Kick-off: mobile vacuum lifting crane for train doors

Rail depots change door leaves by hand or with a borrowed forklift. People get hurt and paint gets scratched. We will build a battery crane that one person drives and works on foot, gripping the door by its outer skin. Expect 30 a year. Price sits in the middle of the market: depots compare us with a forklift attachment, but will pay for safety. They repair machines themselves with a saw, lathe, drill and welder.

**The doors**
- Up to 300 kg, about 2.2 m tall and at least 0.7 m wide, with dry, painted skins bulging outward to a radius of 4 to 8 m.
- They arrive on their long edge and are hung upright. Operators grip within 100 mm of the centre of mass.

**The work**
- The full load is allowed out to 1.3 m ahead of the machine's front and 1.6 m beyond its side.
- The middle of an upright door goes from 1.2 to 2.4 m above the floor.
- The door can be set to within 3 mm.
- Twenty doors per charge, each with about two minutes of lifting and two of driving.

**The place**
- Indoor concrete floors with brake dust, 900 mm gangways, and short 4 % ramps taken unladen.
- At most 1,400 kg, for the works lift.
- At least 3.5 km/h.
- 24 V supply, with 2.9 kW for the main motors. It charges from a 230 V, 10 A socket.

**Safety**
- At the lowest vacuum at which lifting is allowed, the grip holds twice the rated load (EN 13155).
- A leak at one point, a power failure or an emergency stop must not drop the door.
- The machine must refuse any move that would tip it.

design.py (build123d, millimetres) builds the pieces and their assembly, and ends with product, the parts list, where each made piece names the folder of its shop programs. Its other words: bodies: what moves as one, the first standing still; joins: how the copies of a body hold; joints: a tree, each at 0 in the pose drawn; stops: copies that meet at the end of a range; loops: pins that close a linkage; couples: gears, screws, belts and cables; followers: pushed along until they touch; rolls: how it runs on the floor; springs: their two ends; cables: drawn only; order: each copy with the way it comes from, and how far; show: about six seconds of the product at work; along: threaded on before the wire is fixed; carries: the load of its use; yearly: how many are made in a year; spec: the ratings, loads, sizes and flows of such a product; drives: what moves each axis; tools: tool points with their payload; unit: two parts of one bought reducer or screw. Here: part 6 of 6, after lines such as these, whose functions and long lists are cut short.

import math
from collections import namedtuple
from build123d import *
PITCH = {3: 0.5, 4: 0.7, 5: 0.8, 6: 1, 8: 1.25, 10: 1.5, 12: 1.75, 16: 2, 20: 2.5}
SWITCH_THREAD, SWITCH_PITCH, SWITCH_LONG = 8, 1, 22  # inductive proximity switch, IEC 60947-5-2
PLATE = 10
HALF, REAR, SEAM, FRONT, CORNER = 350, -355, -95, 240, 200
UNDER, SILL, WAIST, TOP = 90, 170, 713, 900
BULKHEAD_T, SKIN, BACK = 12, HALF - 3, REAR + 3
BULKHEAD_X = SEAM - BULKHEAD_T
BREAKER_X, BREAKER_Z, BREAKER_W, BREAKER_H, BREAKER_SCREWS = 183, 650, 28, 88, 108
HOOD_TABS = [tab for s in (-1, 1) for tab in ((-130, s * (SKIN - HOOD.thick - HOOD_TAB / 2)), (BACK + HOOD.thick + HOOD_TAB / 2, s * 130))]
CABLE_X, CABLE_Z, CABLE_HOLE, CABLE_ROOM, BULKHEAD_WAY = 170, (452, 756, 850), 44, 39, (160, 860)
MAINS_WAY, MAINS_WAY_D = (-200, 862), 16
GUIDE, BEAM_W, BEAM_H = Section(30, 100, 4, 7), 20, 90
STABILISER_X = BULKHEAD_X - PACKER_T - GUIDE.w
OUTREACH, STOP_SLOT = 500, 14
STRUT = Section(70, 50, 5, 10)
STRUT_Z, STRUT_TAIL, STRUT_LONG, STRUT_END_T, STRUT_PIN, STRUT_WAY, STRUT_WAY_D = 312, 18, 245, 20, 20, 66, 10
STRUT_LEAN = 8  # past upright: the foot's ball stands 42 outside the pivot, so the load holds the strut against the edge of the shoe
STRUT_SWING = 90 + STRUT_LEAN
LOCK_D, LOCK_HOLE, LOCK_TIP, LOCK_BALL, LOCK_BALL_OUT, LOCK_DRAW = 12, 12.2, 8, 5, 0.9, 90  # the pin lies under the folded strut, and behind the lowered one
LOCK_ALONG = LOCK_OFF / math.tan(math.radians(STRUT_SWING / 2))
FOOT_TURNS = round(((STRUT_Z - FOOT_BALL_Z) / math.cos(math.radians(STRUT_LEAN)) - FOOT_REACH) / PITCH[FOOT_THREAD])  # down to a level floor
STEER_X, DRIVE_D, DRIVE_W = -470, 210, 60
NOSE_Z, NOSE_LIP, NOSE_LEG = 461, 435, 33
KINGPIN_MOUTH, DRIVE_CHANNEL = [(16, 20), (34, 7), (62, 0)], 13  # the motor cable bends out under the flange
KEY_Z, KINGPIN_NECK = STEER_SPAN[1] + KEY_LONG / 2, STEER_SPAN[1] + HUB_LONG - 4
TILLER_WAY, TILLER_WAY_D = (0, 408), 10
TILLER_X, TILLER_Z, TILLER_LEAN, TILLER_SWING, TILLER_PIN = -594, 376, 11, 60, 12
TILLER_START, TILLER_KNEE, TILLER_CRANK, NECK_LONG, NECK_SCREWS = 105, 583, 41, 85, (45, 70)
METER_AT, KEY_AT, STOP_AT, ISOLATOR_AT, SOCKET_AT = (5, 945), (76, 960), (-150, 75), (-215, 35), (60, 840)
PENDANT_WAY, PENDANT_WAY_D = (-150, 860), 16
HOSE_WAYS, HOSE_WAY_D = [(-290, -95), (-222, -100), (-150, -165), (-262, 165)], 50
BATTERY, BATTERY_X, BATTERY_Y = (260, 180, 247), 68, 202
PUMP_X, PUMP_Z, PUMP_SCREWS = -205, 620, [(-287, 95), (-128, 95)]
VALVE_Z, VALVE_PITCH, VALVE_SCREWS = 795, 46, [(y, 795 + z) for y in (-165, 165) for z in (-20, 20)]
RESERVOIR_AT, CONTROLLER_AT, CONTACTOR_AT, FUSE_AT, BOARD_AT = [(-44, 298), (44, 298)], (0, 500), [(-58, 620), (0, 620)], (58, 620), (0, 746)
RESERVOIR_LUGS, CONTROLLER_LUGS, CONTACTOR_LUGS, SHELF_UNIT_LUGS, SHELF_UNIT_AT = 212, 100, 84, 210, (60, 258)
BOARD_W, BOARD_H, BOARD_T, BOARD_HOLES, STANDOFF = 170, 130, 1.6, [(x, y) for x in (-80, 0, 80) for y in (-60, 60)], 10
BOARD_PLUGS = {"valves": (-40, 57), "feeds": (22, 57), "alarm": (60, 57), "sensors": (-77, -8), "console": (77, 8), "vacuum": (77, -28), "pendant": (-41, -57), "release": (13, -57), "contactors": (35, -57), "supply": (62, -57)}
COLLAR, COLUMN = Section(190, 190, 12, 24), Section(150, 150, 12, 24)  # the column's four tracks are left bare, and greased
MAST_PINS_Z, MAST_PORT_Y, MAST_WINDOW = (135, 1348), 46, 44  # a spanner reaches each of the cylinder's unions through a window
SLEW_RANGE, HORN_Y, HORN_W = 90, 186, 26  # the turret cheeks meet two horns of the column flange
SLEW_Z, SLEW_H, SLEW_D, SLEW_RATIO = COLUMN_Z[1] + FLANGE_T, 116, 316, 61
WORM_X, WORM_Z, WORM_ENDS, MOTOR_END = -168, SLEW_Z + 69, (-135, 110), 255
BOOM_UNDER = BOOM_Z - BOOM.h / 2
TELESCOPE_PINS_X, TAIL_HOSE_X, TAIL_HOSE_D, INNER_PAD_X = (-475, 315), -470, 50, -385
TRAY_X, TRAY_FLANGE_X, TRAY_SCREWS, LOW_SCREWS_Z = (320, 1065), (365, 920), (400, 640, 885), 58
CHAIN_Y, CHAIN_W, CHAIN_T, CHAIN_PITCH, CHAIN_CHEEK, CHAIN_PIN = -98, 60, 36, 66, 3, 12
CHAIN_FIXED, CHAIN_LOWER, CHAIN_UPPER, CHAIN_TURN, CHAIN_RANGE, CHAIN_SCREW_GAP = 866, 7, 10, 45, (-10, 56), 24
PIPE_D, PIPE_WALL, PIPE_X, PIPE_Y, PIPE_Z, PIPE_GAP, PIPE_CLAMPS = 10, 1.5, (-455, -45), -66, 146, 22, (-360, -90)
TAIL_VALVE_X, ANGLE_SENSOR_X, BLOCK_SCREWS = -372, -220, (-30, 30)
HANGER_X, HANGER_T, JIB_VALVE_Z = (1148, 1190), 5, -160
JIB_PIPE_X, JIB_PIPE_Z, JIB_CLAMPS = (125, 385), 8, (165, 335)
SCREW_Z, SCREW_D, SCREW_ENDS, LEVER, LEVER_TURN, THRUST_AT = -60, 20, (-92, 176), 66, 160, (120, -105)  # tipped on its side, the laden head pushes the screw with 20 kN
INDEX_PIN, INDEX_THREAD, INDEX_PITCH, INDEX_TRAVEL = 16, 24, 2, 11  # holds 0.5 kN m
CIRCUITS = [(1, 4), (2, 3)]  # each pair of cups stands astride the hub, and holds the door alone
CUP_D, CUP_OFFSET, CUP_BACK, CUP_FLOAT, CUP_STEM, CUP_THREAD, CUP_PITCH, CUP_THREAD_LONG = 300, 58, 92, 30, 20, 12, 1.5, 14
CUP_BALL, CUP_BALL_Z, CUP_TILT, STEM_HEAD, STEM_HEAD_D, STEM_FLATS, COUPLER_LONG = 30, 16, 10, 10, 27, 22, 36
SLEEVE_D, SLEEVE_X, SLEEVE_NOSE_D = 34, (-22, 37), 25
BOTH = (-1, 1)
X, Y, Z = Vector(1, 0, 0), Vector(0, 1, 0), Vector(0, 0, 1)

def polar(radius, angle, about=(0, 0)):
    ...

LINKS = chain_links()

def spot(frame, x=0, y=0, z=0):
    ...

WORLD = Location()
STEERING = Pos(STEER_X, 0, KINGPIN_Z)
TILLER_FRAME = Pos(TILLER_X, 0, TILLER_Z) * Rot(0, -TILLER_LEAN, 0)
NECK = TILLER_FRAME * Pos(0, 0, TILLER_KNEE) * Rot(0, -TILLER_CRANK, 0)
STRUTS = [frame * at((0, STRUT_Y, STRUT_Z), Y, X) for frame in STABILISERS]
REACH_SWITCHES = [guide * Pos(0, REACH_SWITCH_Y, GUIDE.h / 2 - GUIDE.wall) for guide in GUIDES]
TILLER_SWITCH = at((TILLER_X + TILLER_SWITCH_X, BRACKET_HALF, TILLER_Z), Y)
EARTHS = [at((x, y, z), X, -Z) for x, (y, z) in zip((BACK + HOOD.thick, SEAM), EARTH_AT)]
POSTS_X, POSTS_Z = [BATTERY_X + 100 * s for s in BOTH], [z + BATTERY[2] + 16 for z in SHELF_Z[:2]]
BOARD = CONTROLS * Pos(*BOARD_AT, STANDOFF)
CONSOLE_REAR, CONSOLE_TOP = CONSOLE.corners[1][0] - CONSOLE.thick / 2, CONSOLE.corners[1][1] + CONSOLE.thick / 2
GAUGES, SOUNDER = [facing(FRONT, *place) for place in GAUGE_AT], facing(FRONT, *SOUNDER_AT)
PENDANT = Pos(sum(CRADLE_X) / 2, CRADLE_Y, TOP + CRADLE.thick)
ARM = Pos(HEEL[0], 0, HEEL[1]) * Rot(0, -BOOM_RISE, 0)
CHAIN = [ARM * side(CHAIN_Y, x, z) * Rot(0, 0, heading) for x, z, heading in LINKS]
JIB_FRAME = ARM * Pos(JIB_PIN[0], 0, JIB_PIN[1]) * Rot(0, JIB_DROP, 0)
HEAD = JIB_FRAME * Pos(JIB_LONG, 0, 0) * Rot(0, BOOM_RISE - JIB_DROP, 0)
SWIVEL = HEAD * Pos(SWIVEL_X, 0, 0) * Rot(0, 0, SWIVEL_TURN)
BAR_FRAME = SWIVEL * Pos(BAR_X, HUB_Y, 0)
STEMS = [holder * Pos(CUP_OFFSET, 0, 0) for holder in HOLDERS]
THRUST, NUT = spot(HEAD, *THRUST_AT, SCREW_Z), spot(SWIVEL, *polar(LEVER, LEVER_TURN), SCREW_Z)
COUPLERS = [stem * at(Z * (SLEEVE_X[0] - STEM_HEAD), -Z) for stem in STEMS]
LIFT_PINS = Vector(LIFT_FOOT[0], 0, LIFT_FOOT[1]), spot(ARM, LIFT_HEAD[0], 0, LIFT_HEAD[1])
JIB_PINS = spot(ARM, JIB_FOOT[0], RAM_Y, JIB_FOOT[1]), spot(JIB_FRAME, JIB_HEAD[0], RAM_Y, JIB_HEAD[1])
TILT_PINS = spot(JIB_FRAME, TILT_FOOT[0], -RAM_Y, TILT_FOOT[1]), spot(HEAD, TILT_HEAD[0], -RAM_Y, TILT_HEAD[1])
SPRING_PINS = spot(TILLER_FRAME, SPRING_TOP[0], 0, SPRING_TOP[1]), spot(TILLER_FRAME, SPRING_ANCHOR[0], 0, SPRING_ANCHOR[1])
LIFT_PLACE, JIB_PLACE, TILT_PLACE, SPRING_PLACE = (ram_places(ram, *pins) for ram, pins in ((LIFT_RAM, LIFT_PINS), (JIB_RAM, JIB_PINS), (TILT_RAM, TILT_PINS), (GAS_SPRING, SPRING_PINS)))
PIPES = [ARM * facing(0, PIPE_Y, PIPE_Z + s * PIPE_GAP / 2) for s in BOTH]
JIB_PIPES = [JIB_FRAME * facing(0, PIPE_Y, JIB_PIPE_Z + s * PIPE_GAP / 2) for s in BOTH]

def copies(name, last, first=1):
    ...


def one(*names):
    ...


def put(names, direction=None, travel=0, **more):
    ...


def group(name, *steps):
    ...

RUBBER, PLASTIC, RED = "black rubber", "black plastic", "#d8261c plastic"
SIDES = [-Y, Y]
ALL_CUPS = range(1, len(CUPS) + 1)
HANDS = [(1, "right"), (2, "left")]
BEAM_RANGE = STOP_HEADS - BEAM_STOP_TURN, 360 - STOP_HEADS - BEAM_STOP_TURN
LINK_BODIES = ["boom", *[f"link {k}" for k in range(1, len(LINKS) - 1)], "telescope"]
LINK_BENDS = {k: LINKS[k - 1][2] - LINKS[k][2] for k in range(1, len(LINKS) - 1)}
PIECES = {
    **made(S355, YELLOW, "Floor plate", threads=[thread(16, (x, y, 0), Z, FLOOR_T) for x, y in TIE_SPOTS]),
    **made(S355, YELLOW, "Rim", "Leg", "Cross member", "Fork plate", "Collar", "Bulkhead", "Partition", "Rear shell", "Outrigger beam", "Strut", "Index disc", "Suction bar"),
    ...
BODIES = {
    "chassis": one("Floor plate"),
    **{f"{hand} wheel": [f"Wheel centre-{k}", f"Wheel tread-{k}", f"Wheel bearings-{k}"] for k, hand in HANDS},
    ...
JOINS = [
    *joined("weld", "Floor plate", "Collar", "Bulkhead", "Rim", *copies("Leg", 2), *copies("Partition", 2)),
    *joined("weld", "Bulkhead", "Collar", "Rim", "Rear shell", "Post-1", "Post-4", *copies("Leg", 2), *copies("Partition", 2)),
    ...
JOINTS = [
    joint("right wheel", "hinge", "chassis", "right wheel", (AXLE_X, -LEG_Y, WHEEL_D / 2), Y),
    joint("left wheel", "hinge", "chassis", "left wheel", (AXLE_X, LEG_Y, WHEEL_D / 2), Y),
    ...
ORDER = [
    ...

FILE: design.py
    group("skirt", put("Hood skirt"), put(copies("Hood tab", len(HOOD_TABS)), Z, 20), put("Earth stud-1", X, 20), put("Earth lug-1", X, 20), put("Earth nut-1", X, 20), put("Mains socket", -X, 60), put("Panel nut-4", X, 55)),
    put("@skirt", -X, 260), put(copies("Tab screw", len(HOOD_TABS)), Z, 30),
    *[step for k, out in zip((1, 2), SIDES) for step in (group(f"panel {k}", put(f"Side panel-{k}"), put([f"Breaker-{k}", f"Breaker lever-{k}"], -out, 40), put(copies("Breaker screw", 2 * k, 2 * k - 1), out, 30)), put(f"@panel {k}", out, 60), put(copies("Panel screw", 4 * k, 4 * k - 3), out, 30))],
    group("front", put("Front panel"), put(["Pendant grommet", "Sounder", *copies("Vacuum gauge", 2)], X, 60), put(["Panel nut-5", *copies("Meter ring", 3, 2)], -X, 55)),
    put("@front", X, 60), put(copies("Panel screw", 12, 9), X, 30), put("Deck", X, 360), put(copies("Deck screw", 4), Z, 30),
    put("Pendant cradle", Z, 40), put(copies("Cradle screw", 2), Z, 40), put(["Pendant", "Pendant keys", "Pendant stop", "Pendant gland", *copies("Pendant release", 2)], Z, 60), put("Pendant shield", Z, 60), put(copies("Cradle screw", 4, 3), Z, 30),
]


def cable(d, finish, *runs):
    """A cable or hose through runs of (body, frame, points); at each point it follows the circle through its neighbours."""
    stops = [(body, spot(frame, *point)) for body, frame, points in runs for point in points]
    legs = [b - a for (_, a), (_, b) in zip(stops, stops[1:])]
    headings = [(come / come.length**2 + go / go.length**2).normalized() for come, go in zip(legs[:1] + legs, legs + legs[-1:])]
    return {"d": d, "finish": finish, "through": [[body, list(point), list(heading)] for (body, point), heading in zip(stops, headings)]}


def fixed(*points):
    return "chassis", WORLD, points


def shifted(points, x=0, y=0, z=0):
    return [(a + x, b + y, c + z) for a, b, c in points]


def beside(runs, y):
    return [(body, frame, shifted(points, y=y)) for body, frame, points in runs]


def lane(side_sign, place):
    """From the control bay through a partition, along the top shelf and through the bulkhead, at one of seven places in the holes."""
    out, up = polar(13 if place else 0, 60 * place)
    y, z = side_sign * (BULKHEAD_WAY[0] + out), BULKHEAD_WAY[1] + up
    wall = [(CABLE_X + out, side_sign * (COLLAR.h / 2 + step), CABLE_Z[2] + up) for step in (-8, PLATE + 4)]
    return [*wall, (CABLE_X - 55, y, z), (SEAM + 20, y, z), (BULKHEAD_X - 15, y, z)]


def plug(name):
    y, z = BOARD_PLUGS[name]
    return [tuple(spot(BOARD, y, z, high)) for high in (BOARD_T + 9, BOARD_T + 24)]


def port(section, s):
    """The two ports of each valve section face the tiller."""
    return [(BULKHEAD_X - out, (section - 2.5) * VALVE_PITCH, VALVE_Z + 16 * s) for out in (90, 104)]


def hood_way(k, x=0, y=0):
    return [(HOSE_WAYS[k][0] + x, HOSE_WAYS[k][1] + y, TOP + z) for z in (-14, 14)]


def hanging(x, y, top=5):
    """The run that hangs behind the column: its foot rises with the mast, and its top swings with the turret."""
    line = shifted([(-676, -60, 902), (-618, -60, 1064), (-562, -60, 1270), (-523, -60, 1479), (-508, -60, 1731)], x, y)
    return [("mast", WORLD, line[:3]), ("turret", WORLD, line[3:top])]


def chained(y):
    """Round the tray's end and through the energy chain, so far from its middle."""
    turn = [(TRAY_X[1] + 5, CHAIN_Y + y, -52), (TRAY_X[1] + 46, CHAIN_Y + y, -14), (TRAY_X[1] + 5, CHAIN_Y + y, LINKS[0][1]), (CHAIN_FIXED + 100, CHAIN_Y + y, LINKS[0][1])]
    return [("boom", ARM, turn), *[(body, frame, [(CHAIN_PITCH / 2, 0, -y)]) for body, frame in zip(LINK_BODIES, CHAIN)]]


def cup_port(k):
    return f"stem {k}", COUPLERS[k - 1], [(0, 0, COUPLER_LONG + 16), (0, 0, COUPLER_LONG)]


def stabiliser_lead(k, hand, s):
    """From the strut's switch to the reach switch: a spiral lead that lies beside the guides and draws out with the beam."""
    x, inside = STABILISER_X - GUIDE.w - 6 - 6 * k, [(0, 0.5 - STRUT.h / 2 + SWITCH_LONG, LOCK_ALONG), (0, 8, 42), (0, 0, STRUT_WAY - 3), (0, 4 - STRUT.h / 2, STRUT_WAY), (0, -5 - STRUT.h / 2, STRUT_WAY)]
    return cable(4, RUBBER, (f"{hand} strut", STRUTS[k - 1], inside), (f"{hand} outrigger", WORLD, [(x + 22, s * 228, 347), (x + 3, s * 200, 347), (x, s * 170, 346), (x, 0, 340), (x, -s * 130, 380)]),
                 fixed((x, -s * 40, 440), (x, s * 90, 455), (x + 3, s * 135, 466), spot(REACH_SWITCHES[k - 1], z=SWITCH_LONG + 16) - X * 14, spot(REACH_SWITCHES[k - 1], z=SWITCH_LONG)))


# Textile sleeves, from the hood to the boom
JIB_LOOP = [fixed((-140, -190, 1052), (-205, -225, 1016), (-322, -282, 922)), ("mast", WORLD, [(-441, -275, 817), (-545, -245, 690), (-622, -205, 650), (-675, -155, 735)]), *hanging(-10, -45)]
BOOM_SIDE = [(-468, -125, 55), (-380, -122, 112), (-109, -116, 100), (33, -112, 68), (141, -108, -13), (291, -102, -54), (588, CHAIN_Y, -56), (965, CHAIN_Y, -56)]
LIFT_LOOP = [fixed((-298, -95, 985), (-358, -90, 1035), (-432, -85, 985)), ("mast", WORLD, [(-452, -85, 870), (-515, -88, 745), (-645, -90, 745)]), *hanging(-34, -28), ("turret", ARM, shifted(BOOM_SIDE[:1], 12, -30, -8)), ("boom", ARM, shifted(BOOM_SIDE[1:5], 12, -30, -8))]
SLEW_LOOP = [fixed((-230, -105, 990), (-292, -128, 1045), (-372, -140, 992)), ("mast", WORLD, [(-410, -135, 880), (-480, -120, 800), (-578, -95, 815)]), *hanging(42, -15, 3), ("mast", WORLD, [(-470, -40, 1362), (-391, -20, 1429), (-314, 0, 1455)])]
TELESCOPE_LOOP = [fixed((-262, 180, 985), (-282, 255, 1040), (-335, 325, 985)), ("mast", WORLD, [(-375, 325, 850), (-425, 240, 735), (-490, 95, 715), (-580, -35, 775)]), *hanging(22, 5), ("boom", ARM, [(-470, -70, -50)])]
REAR_DUCT = [(-215, 158, 850), (-295, 105, 815), (-322, 30, 700), (-322, 8, 520), (-328, 2, 462), (BACK + 4, 0, NOSE_Z - 19), (BACK - 20, 0, NOSE_Z - 19)]
PLUS, EARTH, SLEEVE, CLEAR_HOSE = "#b3201a rubber", "#7fae2a rubber", "#17181a rubber", "#c4c3bd plastic"
FORKS = [(-100, 105 + 6 * s, -140) for s in BOTH]  # where each vacuum circuit's hose divides, beside the hub
CUP_HOSES = {
    1: [(-100, 150, -40), (-108, 150, 170), (-70, 135, 340), (-20, 100, 545), (-40, 20, 640), (-70, -50, 720), (-75, -60, 830)],
    2: [(-90, 150, -50), (-100, 140, 170), (-118, 120, 330), (-118, 74, 398)],
    3: [(-170, 240, -290), (-140, 200, -430), (-118, 85, -508)],
    4: [(-160, 232, -290), (-40, 205, -440), (-26, -10, -610), (20, -150, -720), (30, -205, -850), (-45, -140, -895), (-62, -72, -866)],
}

# Supply rails
#   24 V power: four 6 V 180 Ah blocks in series, 175 A breaker, isolator, 160 A fuse and main contactor; 35 mm2
#   24 V control: from the isolator through the holder's 15 A fuse; 2.5 mm2. Key and both stop buttons hold the board's stop relay,
#     which feeds the main contactor, the traction controller and every valve coil
#   24 V vacuum: from the 10 A fuse on the battery's post, so that neither breaker, isolator, key nor stop ends the grip; 1.5 mm2
#   230 V 6 A: inlet to the charger, which gives 24 V 25 A through the 32 A breaker and the post's 40 A fuse; its earth goes to a stud on the hood, to the charger, and on to a stud on the chassis
# Loads and inputs
#   Pump motor, 120 A: pump contactor, 35 mm2 pair. Contactor coils, 0.5 A: relay board, contactor lead
#   Drive motor, 40 A and 90 A peak, and its brake, 1 A: traction controller, four-core cable through the kingpin
#   Throttle, horn, reverse button and tiller switch: traction controller, tiller cable. It drives only with the tiller in its working arc,
#     the charger unplugged (inhibit lead), the boom ahead and no stabiliser set (the board's drive relay)
#   Twelve valve coils and the jib's diverter, 1.2 A each: the board's transistors, valve loom, feed loom and diverter lead.
#     A key's first step creeps at a tenth of full speed; jib and tilt move one at a time. A short press of a slew key gives one pulse of 0.1 s
#   Lift pressure and boom angle (4-20 mA), the slew cam's four contacts, and each stabiliser's reach and strut switches in series: the board's limiter, sensor loom and their five leads.
#     Every move that adds to the moment stops at the load chart's pressure, under 3.2 mA, with too little vacuum, or past 10 degrees of slew on a side whose beam is not out and whose strut is not pinned down.
#     Telescope in, mast down, slew toward the middle, and boom down from under 10 degrees stay live. Slewing outward ends at 87 degrees, before the stops
#   Vacuum pump, 3 A, grip valves and vacuum switches: the board's vacuum relay and transistors, pump lead and reservoir leads. Sounder: alarm lead.
#     The pump runs as long as a door is held, and hoisting stops when either circuit is weaker than -75 kPa.
#     The cups let go only while both release keys are held: one switches the coils' feed, the other their returns
#   Pendant keys and stop: pendant cable. Console stop, key and meter: console cable
# Oil hoses are thermoplastic, DN5, 21 MPa, with a bend radius of 25 and swept elbows
CABLES = [
    # Battery links and the power rail
    *[cable(11, RUBBER, fixed(*[(POSTS_X[0], s * y, z) for y, z in ((BATTERY_Y, POSTS_Z[0] + 4), (290, POSTS_Z[0] + 4), (333, 476), (336, 520), (336, 660), (332, 710), (290, POSTS_Z[1] + 4), (BATTERY_Y, POSTS_Z[1] + 4))])) for s in BOTH],
    cable(11, RUBBER, fixed((POSTS_X[1], -BATTERY_Y, POSTS_Z[1] + 4), (CABLE_X, -100, CABLE_Z[1]), (CABLE_X + 20, 0, CABLE_Z[1]), (CABLE_X, 100, CABLE_Z[1]), (POSTS_X[1], BATTERY_Y, POSTS_Z[1] + 4))),
    cable(11, PLUS, fixed((POSTS_X[1], BATTERY_Y, POSTS_Z[0] + 4), (175, 290, POSTS_Z[0] + 4), (BREAKER_X, 333, 476), (BREAKER_X, 337, 520), (BREAKER_X, 337, BREAKER_Z - 61))),
    cable(11, PLUS, fixed((BREAKER_X, 337, BREAKER_Z + 61), (BREAKER_X, 335, 795), (188, 280, 860), (170, 200, 866), *lane(1, 1)[2:], (-215, 135, 878), (-222, 58, 905), (-221, 38, 958))),
    cable(11, PLUS, fixed((-209, 33, 958), (-208, 52, 905), (-200, 125, 880), *lane(1, 2)[::-1], (195, 45, 815), (195, 52, 700), (163, 58, 640))),
    cable(11, PLUS, fixed((163, 58, 600), (185, 33, 610), (195, 14, 635))),
    cable(11, PLUS, fixed((193, -14, 635), (193, -44, 635))),
    cable(11, PLUS, fixed((193, -14, 635), (193, -4, 560), (184, 18, 480))),
    cable(11, RUBBER, fixed((POSTS_X[1], -BATTERY_Y, POSTS_Z[0] + 4), (CABLE_X + 6, -100, CABLE_Z[0] - 4), (184, -54, 480))),
    cable(11, PLUS, fixed((193, -72, 635), (205, -55, 720), (200, 20, 825), *lane(1, 3), (-172, 185, 845), (PUMP_X + 18, 248, 765), (PUMP_X + 18, 255, PUMP_Z + 72))),
    cable(11, RUBBER, fixed((184, -54, 480), (215, -45, 570), (220, -30, 720), (210, 30, 812), *lane(1, 4), (-195, 180, 832), (PUMP_X - 18, 248, 760), (PUMP_X - 18, 255, PUMP_Z + 72))),
    # Traction
    cable(12, RUBBER, fixed((184, 54, 480), (218, 66, 570), (220, 60, 720), (205, 50, 812), *lane(1, 5), *shifted(REAR_DUCT, y=-5), (STEER_X + 45, 0, NOSE_Z - 19)), ("steering", STEERING, [(1, 0, KINGPIN_NECK + 32), (0, 0, KINGPIN_NECK + 16), (0, 0, KINGPIN_NECK), (0, 0, 28),
          (0, -9, 4), (0, -32, -DRIVE_CHANNEL / 2), (0, -75, -DRIVE_CHANNEL / 2), (14, -98, -16), (44, -98, -40), (48, -74, -62), (18, -64, -67)])),
    cable(6, RUBBER, fixed((184, -18, 480), (210, 5, 500), (218, 50, 545), (218, 66, 570))),
    cable(6, RUBBER, fixed((171, 70, 520), (205, 78, 580), (210, 76, 720), (200, 62, 820), *lane(1, 6), *shifted(REAR_DUCT, y=7)), ("steering", WORLD, [(STEER_X + 20, 40, 430), (STEER_X - 25, 22, 412), (STEER_X - 62, *TILLER_WAY), (STEER_X - 80, *TILLER_WAY)]),
          ("tiller", TILLER_FRAME, [(22, 4, 55), (10, 12, TILLER_START), (0, 13.5, 140), (-14, 12, 205), (-14, 6, 280), (-5, 0, TILLER_KNEE - 30)]), ("tiller", NECK, [(0, 0, NECK_LONG - 52)])),
    cable(4, RUBBER, ("steering", TILLER_SWITCH, [(0, 0, SWITCH_LONG), (0, 0, SWITCH_LONG + 10)]), ("steering", WORLD, [(-560, 64, 402), (-566, 40, 430), (-570, 10, 424), (STEER_X - 80, *TILLER_WAY)])),
    cable(5, RUBBER, fixed((SHELF_UNIT_AT[0] + 93, -222, 845), (188, -170, 842), (CABLE_X + 6, -110, CABLE_Z[2] - 12), (CABLE_X + 6, -88, CABLE_Z[2] - 12), (208, -76, 790), (210, -76, 580), (171, -70, 520))),
    # Stabiliser switches
    *[stabiliser_lead(k, hand, s) for (k, hand), s in zip(HANDS, BOTH)],
    cable(4, RUBBER, fixed(spot(REACH_SWITCHES[0], z=SWITCH_LONG), (-172, -170, 498), (-165, -215, 514), (-160, -280, 520), (-150, -295, 600), (-150, -285, 730), (-150, -200, 775), (-150, -138, VALVE_Z + 10))),
    cable(4, RUBBER, fixed(spot(REACH_SWITCHES[1], z=SWITCH_LONG), (-138, 168, 520), (-128, 172, 620), (-130, 176, 740), (-150, 160, 790), (-165, 138, VALVE_Z + 10))),
    # Charger and controls
    cable(8, RUBBER, fixed((BACK + 42, *SOCKET_AT), (-275, 45, 842), (-262, -70, 866), (-215, -190, 872), (BULKHEAD_X - 25, *MAINS_WAY), (SEAM + 10, *MAINS_WAY), (-62, -212, 856), (-60, -245, 835), (SHELF_UNIT_AT[0] - 93, -258, 830))),
    cable(3.5, EARTH, fixed((BACK + 42, *SOCKET_AT), (-300, 68, 815), (-325, 90, 795), (-343, 100, 805), spot(EARTHS[0], 18, 0, 3.4))),
    cable(3.5, EARTH, fixed((SHELF_UNIT_AT[0] - 93, -280, 820), (-62, -280, 810), (-85, -280, 815), spot(EARTHS[1], 18, 0, 3.4))),
    cable(8, PLUS, fixed((SHELF_UNIT_AT[0] + 93, -275, 830), (178, -292, 826), (BREAKER_X, -334, 790), (BREAKER_X, -337, BREAKER_Z + 61))),
    cable(8, PLUS, fixed((BREAKER_X, -337, BREAKER_Z - 61), (BREAKER_X, -337, 520), (BREAKER_X, -332, 474), (192, -280, 450), (186, -160, 456), (180, -100, 460), (200, 0, 440), (180, 100, 456), (178, 132, 460), (POSTS_X[1] + 8, BATTERY_Y - 42, POSTS_Z[0] + 8))),
    cable(4, PLUS, fixed((POSTS_X[1] - 8, BATTERY_Y - 42, POSTS_Z[0] + 8), (162, 130, 464), (168, 100, 464), (196, 82, 472), (214, 80, 560), (190, 70, 668), *plug("supply")[::-1])),
    cable(8, RUBBER, fixed((SHELF_UNIT_AT[0] + 93, -240, 830), (200, -230, 820), (221, -220, 780), (223, -215, 740), (223, -205, 520), (220, -204, 478), (200, -202, 450), (POSTS_X[1], -BATTERY_Y, POSTS_Z[0] + 4))),
    cable(5, PLUS, fixed(*plug("supply"), (172, 68, 670), (174, 70, 625), (161, 58, 600))),
    cable(5, RUBBER, fixed(*plug("supply"), (200, 35, 660), (205, -20, 540), (184, -54, 480))),
    *[cable(5, RUBBER, fixed(*plug("contactors"), (172, (y + 35) / 2, 678), (170, y, z))) for y, z in ((CONTACTOR_AT[0][0], 653), (CONTACTOR_AT[1][0], 653))],
    cable(5, RUBBER, fixed(*plug("contactors"), (170, 32, 670), (165, 32, 600), (160, 32, 541))),
    cable(7, RUBBER, fixed(*plug("console"), (176, 74, 785), (180, 70, 825), *lane(1, 0), (-150, 125, 876), (-150, 90, 892), (-150, 78, 920), (*STOP_AT, CONSOLE_TOP - 42))),
    cable(5, RUBBER, fixed((*STOP_AT, CONSOLE_TOP - 42), (-175, 78, 938), (-235, 78, 952), (CONSOLE_REAR + 42, *KEY_AT))),
    cable(5, RUBBER, fixed((CONSOLE_REAR + 42, *KEY_AT), (-246, 60, 957), (-246, 22, 948), (CONSOLE_REAR + 42, *METER_AT))),
    cable(11, RUBBER, fixed(plug("valves")[0], (170, -40, 808), (178, -56, 838), *lane(-1, 1), (-165, -168, 858), (-180, -160, 815), (-165, -138, VALVE_Z))),
    cable(7, RUBBER, fixed(*plug("feeds"), (170, 5, 826), (166, -60, 848), *lane(-1, 0), (-158, -160, 856), (-170, -154, 818), (-158, -138, VALVE_Z))),
    cable(4, RUBBER, fixed(*plug("alarm"), (168, 70, 832), (CABLE_X - 7, 100, CABLE_Z[2] + 6), (176, 140, 870), spot(SOUNDER, z=-42))),
    cable(7, RUBBER, fixed(*plug("sensors"), (176, -74, 775), (172, -70, 830), *lane(-1, 2), (-150, -152, 858), (-158, -148, 825), (-150, -138, VALVE_Z + 10))),
    cable(6, RUBBER, fixed(*plug("vacuum"), (176, 80, 742), (CABLE_X + 10, 100, CABLE_Z[1] + 8), (215, 170, 766), (222, 215, 805), (190, 250, 830), (SHELF_UNIT_AT[0] + 90, 258, 824))),
    *[cable(5, RUBBER, fixed(*plug("vacuum"), (205, 70, 690), (228, y / 2, 560), (224, y / 2, 430), (193, y - 10, 375))) for y, _ in RESERVOIR_AT],
    cable(9, RUBBER, fixed(spot(PENDANT, 218, 0, 28), spot(PENDANT, 240, 8, 24), (335, -235, 880), (310, -185, 640), (290, -120, 560), (285, -95, 680), (292, -135, 825), (FRONT + 20, *PENDANT_WAY), (FRONT + 4, *PENDANT_WAY), (FRONT - 12, *PENDANT_WAY),
                            (186, -128, 852), (CABLE_X, -100, CABLE_Z[2]), (182, -45, 835), (186, -38, 730), *plug("pendant")[::-1])),
    cable(4, RUBBER, fixed((186, -38, 730), (182, -10, 700), *plug("release")[::-1])),
    # Oil and vacuum in the cabinet
    *[cable(12, RUBBER, fixed((x, 95, PUMP_Z + 70), (x - 5, 100, 745), *port(5, s)[::-1])) for x, s in ((-238, -1), (-256, 1))],
    *[cable(9, RUBBER, fixed(*port(3, s), (-268, -10, VALVE_Z + 16 * s), (-262, -125, 835 + 6 * s), *lane(-1, 3 + (s > 0))[::-1], (215, -30 + 6 * s, 810), (226, 6 * s, 700), (227, 10 * s, 480), (224, 30 * s, 250), (200, 44 * s, 160),
                             *[(x, s * MAST_PORT_Y, MAST_PINS_Z[0]) for x in (150, COLLAR.w / 2 + 10, 80)])) for s in BOTH],
    *[cable(8, CLEAR_HOSE, fixed((SHELF_UNIT_AT[0] - 55, 213, 850 + 10 * s), (40, 185, 835 + 5 * s), (190, 160 + 5 * s, 818), (220, 150 + 5 * s, 785), (223, 145 + 5 * s, 740), (223, 142 + 5 * s, 530), (219, 140 + 5 * s, 478), (188, 124, 452 + 5 * s), (CABLE_X, 95, CABLE_Z[0] - 6 + 5 * s), (170, y + 22, 425), (165, y + 10, 392)))
      for (y, _), s in zip(RESERVOIR_AT, BOTH)],
    *[cable(4, CLEAR_HOSE, fixed((193, y, 385), (218, y, 415), (226, y, 460), (228, y, 600), (226, y, 750), (216, y, 795), (186, y, 822), (178, y, 852), spot(gauge, z=-42))) for (y, _), gauge in zip(RESERVOIR_AT, GAUGES)],
    # Textile sleeves round the hoses, with slack for the whole stroke of mast, slew and lift
    cable(48, SLEEVE, *JIB_LOOP, ("boom", ARM, BOOM_SIDE)),
    cable(40, SLEEVE, *LIFT_LOOP),
    cable(36, SLEEVE, *SLEW_LOOP),
    cable(40, SLEEVE, *TELESCOPE_LOOP),
    # Slew
    *[cable(9, RUBBER, fixed(*port(2, s), (-240, -55, 822 + 10 * s), *hood_way(1, y=11 * s)), *beside(SLEW_LOOP, 11 * s), ("mast", WORLD, [(-250, 70 + 11 * s, 1450), (-185, 145 + 11 * s, 1448), (WORM_X, 154 + 11 * s, WORM_Z - 54)])) for s in BOTH],
    cable(5, RUBBER, fixed((-165, -138, VALVE_Z + 20), (-195, -150, 835), *hood_way(1, 12)), *SLEW_LOOP, ("mast", WORLD, [(-262, -12, 1420), (-215, -20, 1372), (WORM_X - 4, -20, 1390), (WORM_X, -20, WORM_Z - 120)])),
    # Lift
    *[cable(9, RUBBER, fixed(*port(1, s), (-268, -82 + 8 * s, 828 + 14 * s), *hood_way(0, y=11 * s)), *beside(LIFT_LOOP, 11 * s), ("boom", ARM, [(260, -112 + 11 * s, -58)]), ("lift barrel", LIFT_PLACE[0], [(400, -35 + 11 * s, -58), (345, 11 * s, -62), (295, 11 * s, -62)])) for s in BOTH],
    cable(5, RUBBER, fixed((-165, -138, VALVE_Z + 10), (-185, -152, 808), (-245, -142, 825), *hood_way(0, 12)), *LIFT_LOOP, ("boom", ARM, [(260, -112, -64)]), ("lift barrel", LIFT_PLACE[0], [(390, -40, -72), (300, -8, -90), (265, 0, -74)])),
    # Telescope
    *[cable(9, RUBBER, fixed(*port(4, s), (-252, 115 + 8 * s, 822 + 12 * s), *hood_way(3, y=11 * s)), *beside(TELESCOPE_LOOP, 11 * s), ("boom", ARM, [(-456, -70 + 11 * s, 10), (TAIL_VALVE_X - 48, -70 + 11 * s, 34)])) for s in BOTH],
    *[cable(8, RUBBER, ("boom", ARM, [(TAIL_VALVE_X - 25, -70 + 8 * s, LOW_SCREWS_Z - 46), (-415, -55 + 6 * s, -22), (-462, -14 + 6 * s, -12), (TAIL_HOSE_X - 6, 7 * s, BOOM_UNDER), (TAIL_HOSE_X + 2, 7 * s, 60), (TELESCOPE_PINS_X[0] + 30, 7 * s, 72)])) for s in BOTH],
    cable(5, RUBBER, fixed((-165, 138, VALVE_Z + 10), (-225, 150, 830), *hood_way(3, 12)), *TELESCOPE_LOOP, ("boom", ARM, [(-440, -20, 5), (-390, 55, 20), (-300, 66, 52), (ANGLE_SENSOR_X - 22, 64, LOW_SCREWS_Z)])),
    # Jib and tilt: hoses to the oil pipes, on through the chain to the diverter, and from there to each cylinder
    *[cable(9, RUBBER, fixed(*port(0, s), (-238, -145, 815 + 14 * s), (-195, -168 + 6 * s, 850), *hood_way(2, -8, 10 * s), (-112, -168 + 10 * s, 975), (-98, -175 + 10 * s, 1025)), *beside(JIB_LOOP, 14 * s),
            ("boom", ARM, [(-525 - 10 * s, -80, 50), (-524 - 10 * s, PIPE_Y, PIPE_Z - 22 + 8 * s), (PIPE_X[0] - 31, PIPE_Y, PIPE_Z + s * PIPE_GAP / 2)])) for s in BOTH],
    *[cable(9, RUBBER, ("boom", ARM, [(PIPE_X[1] + 31, PIPE_Y, PIPE_Z + s * PIPE_GAP / 2), (20 + 8 * s, -75, PIPE_Z - 16 + 8 * s), *shifted(BOOM_SIDE[4:], y=y)]), *chained(y),
            ("telescope", ARM, [(1150, -111 + 5 * s, 104), (1200, -116 + 5 * s, 70), (1250, -122 + 5 * s, -30), (1284 + 5 * s, -124, -150), (1245, -115, -224 - 5 * s), (1150, -100, -234 - 5 * s), (1066 - 4 * s, -92, -231 - 4 * s), (1034 - 12 * s, -88, -198 + 4 * s), (1068 - 4 * s, -88, JIB_VALVE_Z + 12 * s), (1101, -88, JIB_VALVE_Z + 12 * s)]))
      for s, y in zip(BOTH, (-17.5, -8.5))],
    cable(6, RUBBER, fixed((-165, -138, VALVE_Z), (-168, -165, 835), *hood_way(2, 2), (-104, -168, 975), (-92, -175, 1025)), *JIB_LOOP, ("boom", ARM, BOOM_SIDE), *chained(0), ("telescope", ARM, [(1175, -98, 85), (1215, -92, -20), (1224, -88, JIB_VALVE_Z + 48)])),
    *[cable(9, RUBBER, ("telescope", ARM, [(1261, -96 + 6 * s, JIB_VALVE_Z - 12), (1295, -84 + 6 * s, JIB_VALVE_Z - 24)]), ("jib barrel", JIB_PLACE[0], [(105, -45 + 10 * s, -75), (125, 10 * s, -56), (150, 10 * s, -54)])) for s in BOTH],
    *[cable(9, RUBBER, ("telescope", ARM, [(1261, -96 + 6 * s, JIB_VALVE_Z + 12), (1296, -94 + 6 * s, JIB_VALVE_Z + 42), (1252, -90 + 6 * s, -20), (1232, -88 + 6 * s, 70)]), ("jib", JIB_FRAME, [(25, -80 + 4 * s, JIB_PIPE_Z + s * PIPE_GAP / 2), (JIB_PIPE_X[0] - 55, PIPE_Y - 2, JIB_PIPE_Z + s * PIPE_GAP / 2), (JIB_PIPE_X[0] - 31, PIPE_Y, JIB_PIPE_Z + s * PIPE_GAP / 2)])) for s in BOTH],
    *[cable(9, RUBBER, ("jib", JIB_FRAME, [(JIB_PIPE_X[1] + 31, PIPE_Y, JIB_PIPE_Z + s * PIPE_GAP / 2), (480, -72 + 6 * s, -5 + 10 * s), (555, -82, -70 + 6 * s)]), ("tilt barrel", TILT_PLACE[0], [(265, -28 + 10 * s, -52), (225, 10 * s, -52), (190, 10 * s, -50)])) for s in BOTH],
    cable(6, RUBBER, ("telescope", ARM, [(1245, -88, JIB_VALVE_Z - 26), (1275, -84, JIB_VALVE_Z - 70)]), ("jib", JIB_FRAME, [(300, -66, -235), (410, -48, -225)]), ("tilt barrel", TILT_PLACE[0], [(165, 0, -85), (160, 0, -60)])),  # the tilt valve's drain
    # Two vacuum circuits, from the reservoirs to the hub, and from there to the outer and the inner pair of cups
    *[cable(8, CLEAR_HOSE, fixed((193, y + 10, 375), (216, y / 2 + 8, 425), (218, -66 + 5 * s, 560), (214, -68 + 5 * s, 790), *lane(-1, 5 + (s > 0)), *hood_way(2, 11, 8 * s)[1:], (-96, -168 + 8 * s, 972), (-84, -175 + 8 * s, 1028)), *beside(JIB_LOOP, 6 * s),
            ("boom", ARM, shifted(BOOM_SIDE, y=lane_y)), *chained(lane_y), ("telescope", ARM, [(1160, -88 + 5 * s, 135), (1195, -82 + 5 * s, 208), (1262, -80 + 5 * s, 205)]),
            ("jib", JIB_FRAME, [(90, -94 + 5 * s, 30), (200, -96 + 5 * s, -120), (480, -90 + 5 * s, -135)]), ("head", HEAD, [(-10, -85 + 5 * s, -215), (110, -50 + 5 * s, -190)]), ("carrier", SWIVEL, [(40, 20 + 5 * s, -125)]), ("beam", BAR_FRAME, [fork]))
      for (y, _), s, lane_y, fork in zip(RESERVOIR_AT, BOTH, (8.5, 17), FORKS)],
    *[cable(8, CLEAR_HOSE, ("beam", BAR_FRAME, [fork, *CUP_HOSES[k]]), cup_port(k)) for fork, circuit in zip(FORKS, CIRCUITS) for k in circuit],
]


def reach(links):
    """The telescope run out until so many links have rolled through the energy chain's bend; two hinges there find their own place."""
    rolled = {LINK_BODIES[k]: LINK_BENDS.get(k + links, 0) - bent for k, bent in LINK_BENDS.items() if k - CHAIN_LOWER not in (0, 1)}
    return {"telescope": 2 * CHAIN_PITCH * links, **rolled}


product = {
    "name": "Battery mini crane with suction beam",
    "yearly": 30,
    "pieces": PIECES,
    "bodies": BODIES,
    "joins": JOINS,
    "joints": JOINTS,
    "stops": [
        *[{"joint": "steering", "at": 90 * s, "between": one("Drum lug", f"Steering stop-{k}")} for k, s in zip((1, 2), BOTH)],
        *[{"joint": "tiller", "at": end, "between": one("Tiller foot-1", "Tiller pin-2")} for end in (0, TILLER_SWING)],
        *[{"joint": f"{hand} outrigger", "at": end, "between": [f"Stop screw-{k}", f"Guide tube-{k}"]} for k, hand in HANDS for end in (0, OUTREACH)],
        *[{"joint": f"{hand} strut", "at": STRUT_SWING, "between": [f"Strut-{k}", f"Outrigger shoe-{k}"]} for k, hand in HANDS],
        *[{"joint": "slew", "at": SLEW_RANGE * s, "between": one(f"Turret cheek-{k}", "Column flange")} for k, s in zip((1, 2), BOTH)],
        *[{"joint": "beam", "at": end, "between": one("Disc stop", "Face stop")} for end in BEAM_RANGE],
        *[{"joint": f"stem {k}", "at": end, "between": [f"Cup {part}-{k}", f"Cup sleeve-{k}"]} for k in ALL_CUPS for end, part in ((0, "stem"), (CUP_FLOAT, "stud"))],
    ],
    "loops": [
        *[{"between": [f"{name} rod", body], "at": list(pins[1]), "axis": list(Y)} for name, body, pins in (("lift", "boom", LIFT_PINS), ("jib", "jib", JIB_PINS), ("tilt", "head", TILT_PINS), ("gas spring", "steering", SPRING_PINS))],
        {"between": LINK_BODIES[-2:], "at": list(CHAIN[-1].position), "axis": list(Y)},
        {"between": ["screw nut", "carrier"], "at": list(NUT), "axis": list(Z)},
    ],
    "couples": [
        {"follows": "worm", "drive": "slew", "ratio": SLEW_RATIO, "between": one("Slew worm", "Slew ring"), "unit": True},
        {"follows": "screw nut", "drive": "handwheel", "ratio": -PITCH[SCREW_D] / 360, "between": one("Screw nut", "Swivel screw")},
    ],
    "followers": [{"joint": f"{hand} {name}", "between": [f"{ball}-{k}", f"{track}-{k}"], "toward": -1} for k, hand in HANDS for name, ball, track in (("detent", "Detent ball", "Outrigger beam"), ("lock ball", "Lock ball", "Outrigger shoe"))],
    "rolls": {"along": list(X), "wheels": [["right wheel", "Wheel tread-1"], ["left wheel", "Wheel tread-2"], ["travel", "Drive tyre-1"]], "driven_by": "travel"},
    "springs": [
        {"copy": "Gas spring rod-1", "from": ["tiller", list(SPRING_PINS[0])], "to": ["steering", list(SPRING_PINS[1])]},  # the gas behind the rod is the spring
        *[{"copy": f"Cup spring-{k}", "from": ["beam", list(spot(stem, z=SLEEVE_X[1]))], "to": [f"stem {k}", list(spot(stem, z=CUP_BACK))]} for k, stem in zip(ALL_CUPS, STEMS)],
    ],
    "cables": CABLES,

    # At 18 MPa each cylinder gives its rated figure all through its range, and its peak where it pushes best
    # Only the drive wheel has a brake: a holding valve locks each cylinder, and the worm locks the slew
    "drives": [
        {"joint": "travel", "by": one("Drive motor", "Drive hub"), "rated": 60, "peak": 150, "speed": 600, "brake": True},
        {"joint": "mast", "by": one("Mast barrel", "Mast rod"), "rated": 25000, "peak": 35000, "speed": 30, "brake": True},
        {"joint": "slew", "by": one("Slew motor", "Slew worm"), "rated": 1200, "peak": 1200, "speed": 5, "brake": True},
        {"joint": "lift", "by": one("Lift barrel", "Lift rod"), "rated": 15000, "peak": 19000, "speed": 3, "brake": True},
        {"joint": "telescope", "by": one("Telescope barrel", "Telescope rod"), "rated": 13500, "peak": 22000, "speed": 50, "brake": True},
        {"joint": "jib", "by": one("Jib barrel", "Jib rod"), "rated": 4400, "peak": 9000, "speed": 5, "brake": True},
        {"joint": "tilt", "by": one("Tilt barrel", "Tilt rod"), "rated": 2000, "peak": 4500, "speed": 5, "brake": True},
    ],
    "tools": [{"on": "Suction bar-1", "at": list(spot(BAR_FRAME, CUP_BACK + 53)), "payload_kg": 300}],
    "carries": [{"on": copies("Cup plate", 4), "newtons": 2943}],
    "order": ORDER,
    "show": [
        {"move": {"travel": 200, "tiller": 35}, "seconds": 1},
        {"move": {**reach(1), "tiller": 0, "handwheel": 540}, "seconds": 0.6, "steady": True},
        {"move": {**reach(2), "handwheel": 1080}, "seconds": 0.6, "steady": True},
        {"move": {"mast": 350, "lift": 12, "tilt": -12}, "seconds": 1.2},
        *[{"move": reach(links), "seconds": 0.4, "steady": True} for links in (1, 0)],
        {"move": {"right outrigger": OUTREACH}, "seconds": 0.4},
        {"move": {"right lock": LOCK_DRAW}, "seconds": 0.2},
        {"move": {"right strut": STRUT_SWING}, "seconds": 0.3},
        {"move": {"right lock": 0}, "seconds": 0.2},
        {"move": {"right foot": 360 * FOOT_TURNS, "right pad.lean": -STRUT_LEAN}, "seconds": 0.3},
        {"move": {"slew": -30, "jib": 25}, "seconds": 1},
        {"move": {"tilt": -37}, "seconds": 0.5},
        {"move": {"index pin": INDEX_TRAVEL}, "seconds": 0.3},
        {"move": {"beam": 90, "mast": 100}, "seconds": 1.2},
        {"move": {"index pin": 0}, "seconds": 0.3},
        {"move": {"slew": 0, "jib": 0}, "seconds": 0.8},
        {"move": {"lift": -12, "tilt": 12, "mast": 0}, "seconds": 1},
    ],
    "spec": {
        "grams": 1250000, "volts": 24, "watts": 2900,
        "loads": [{"in": tube, "bar": 180} for tube in copies("Oil pipe", 2) + copies("Jib pipe", 2)],
        "flows": [{"of": "oil", "bar": 180, "in": list(spot(line, z=ends[0] - 29)), "out": list(spot(line, z=ends[1] + 29)), "bore": 6} for ends, lines in ((PIPE_X, PIPES), (JIB_PIPE_X, JIB_PIPES)) for line in lines],
    },
}
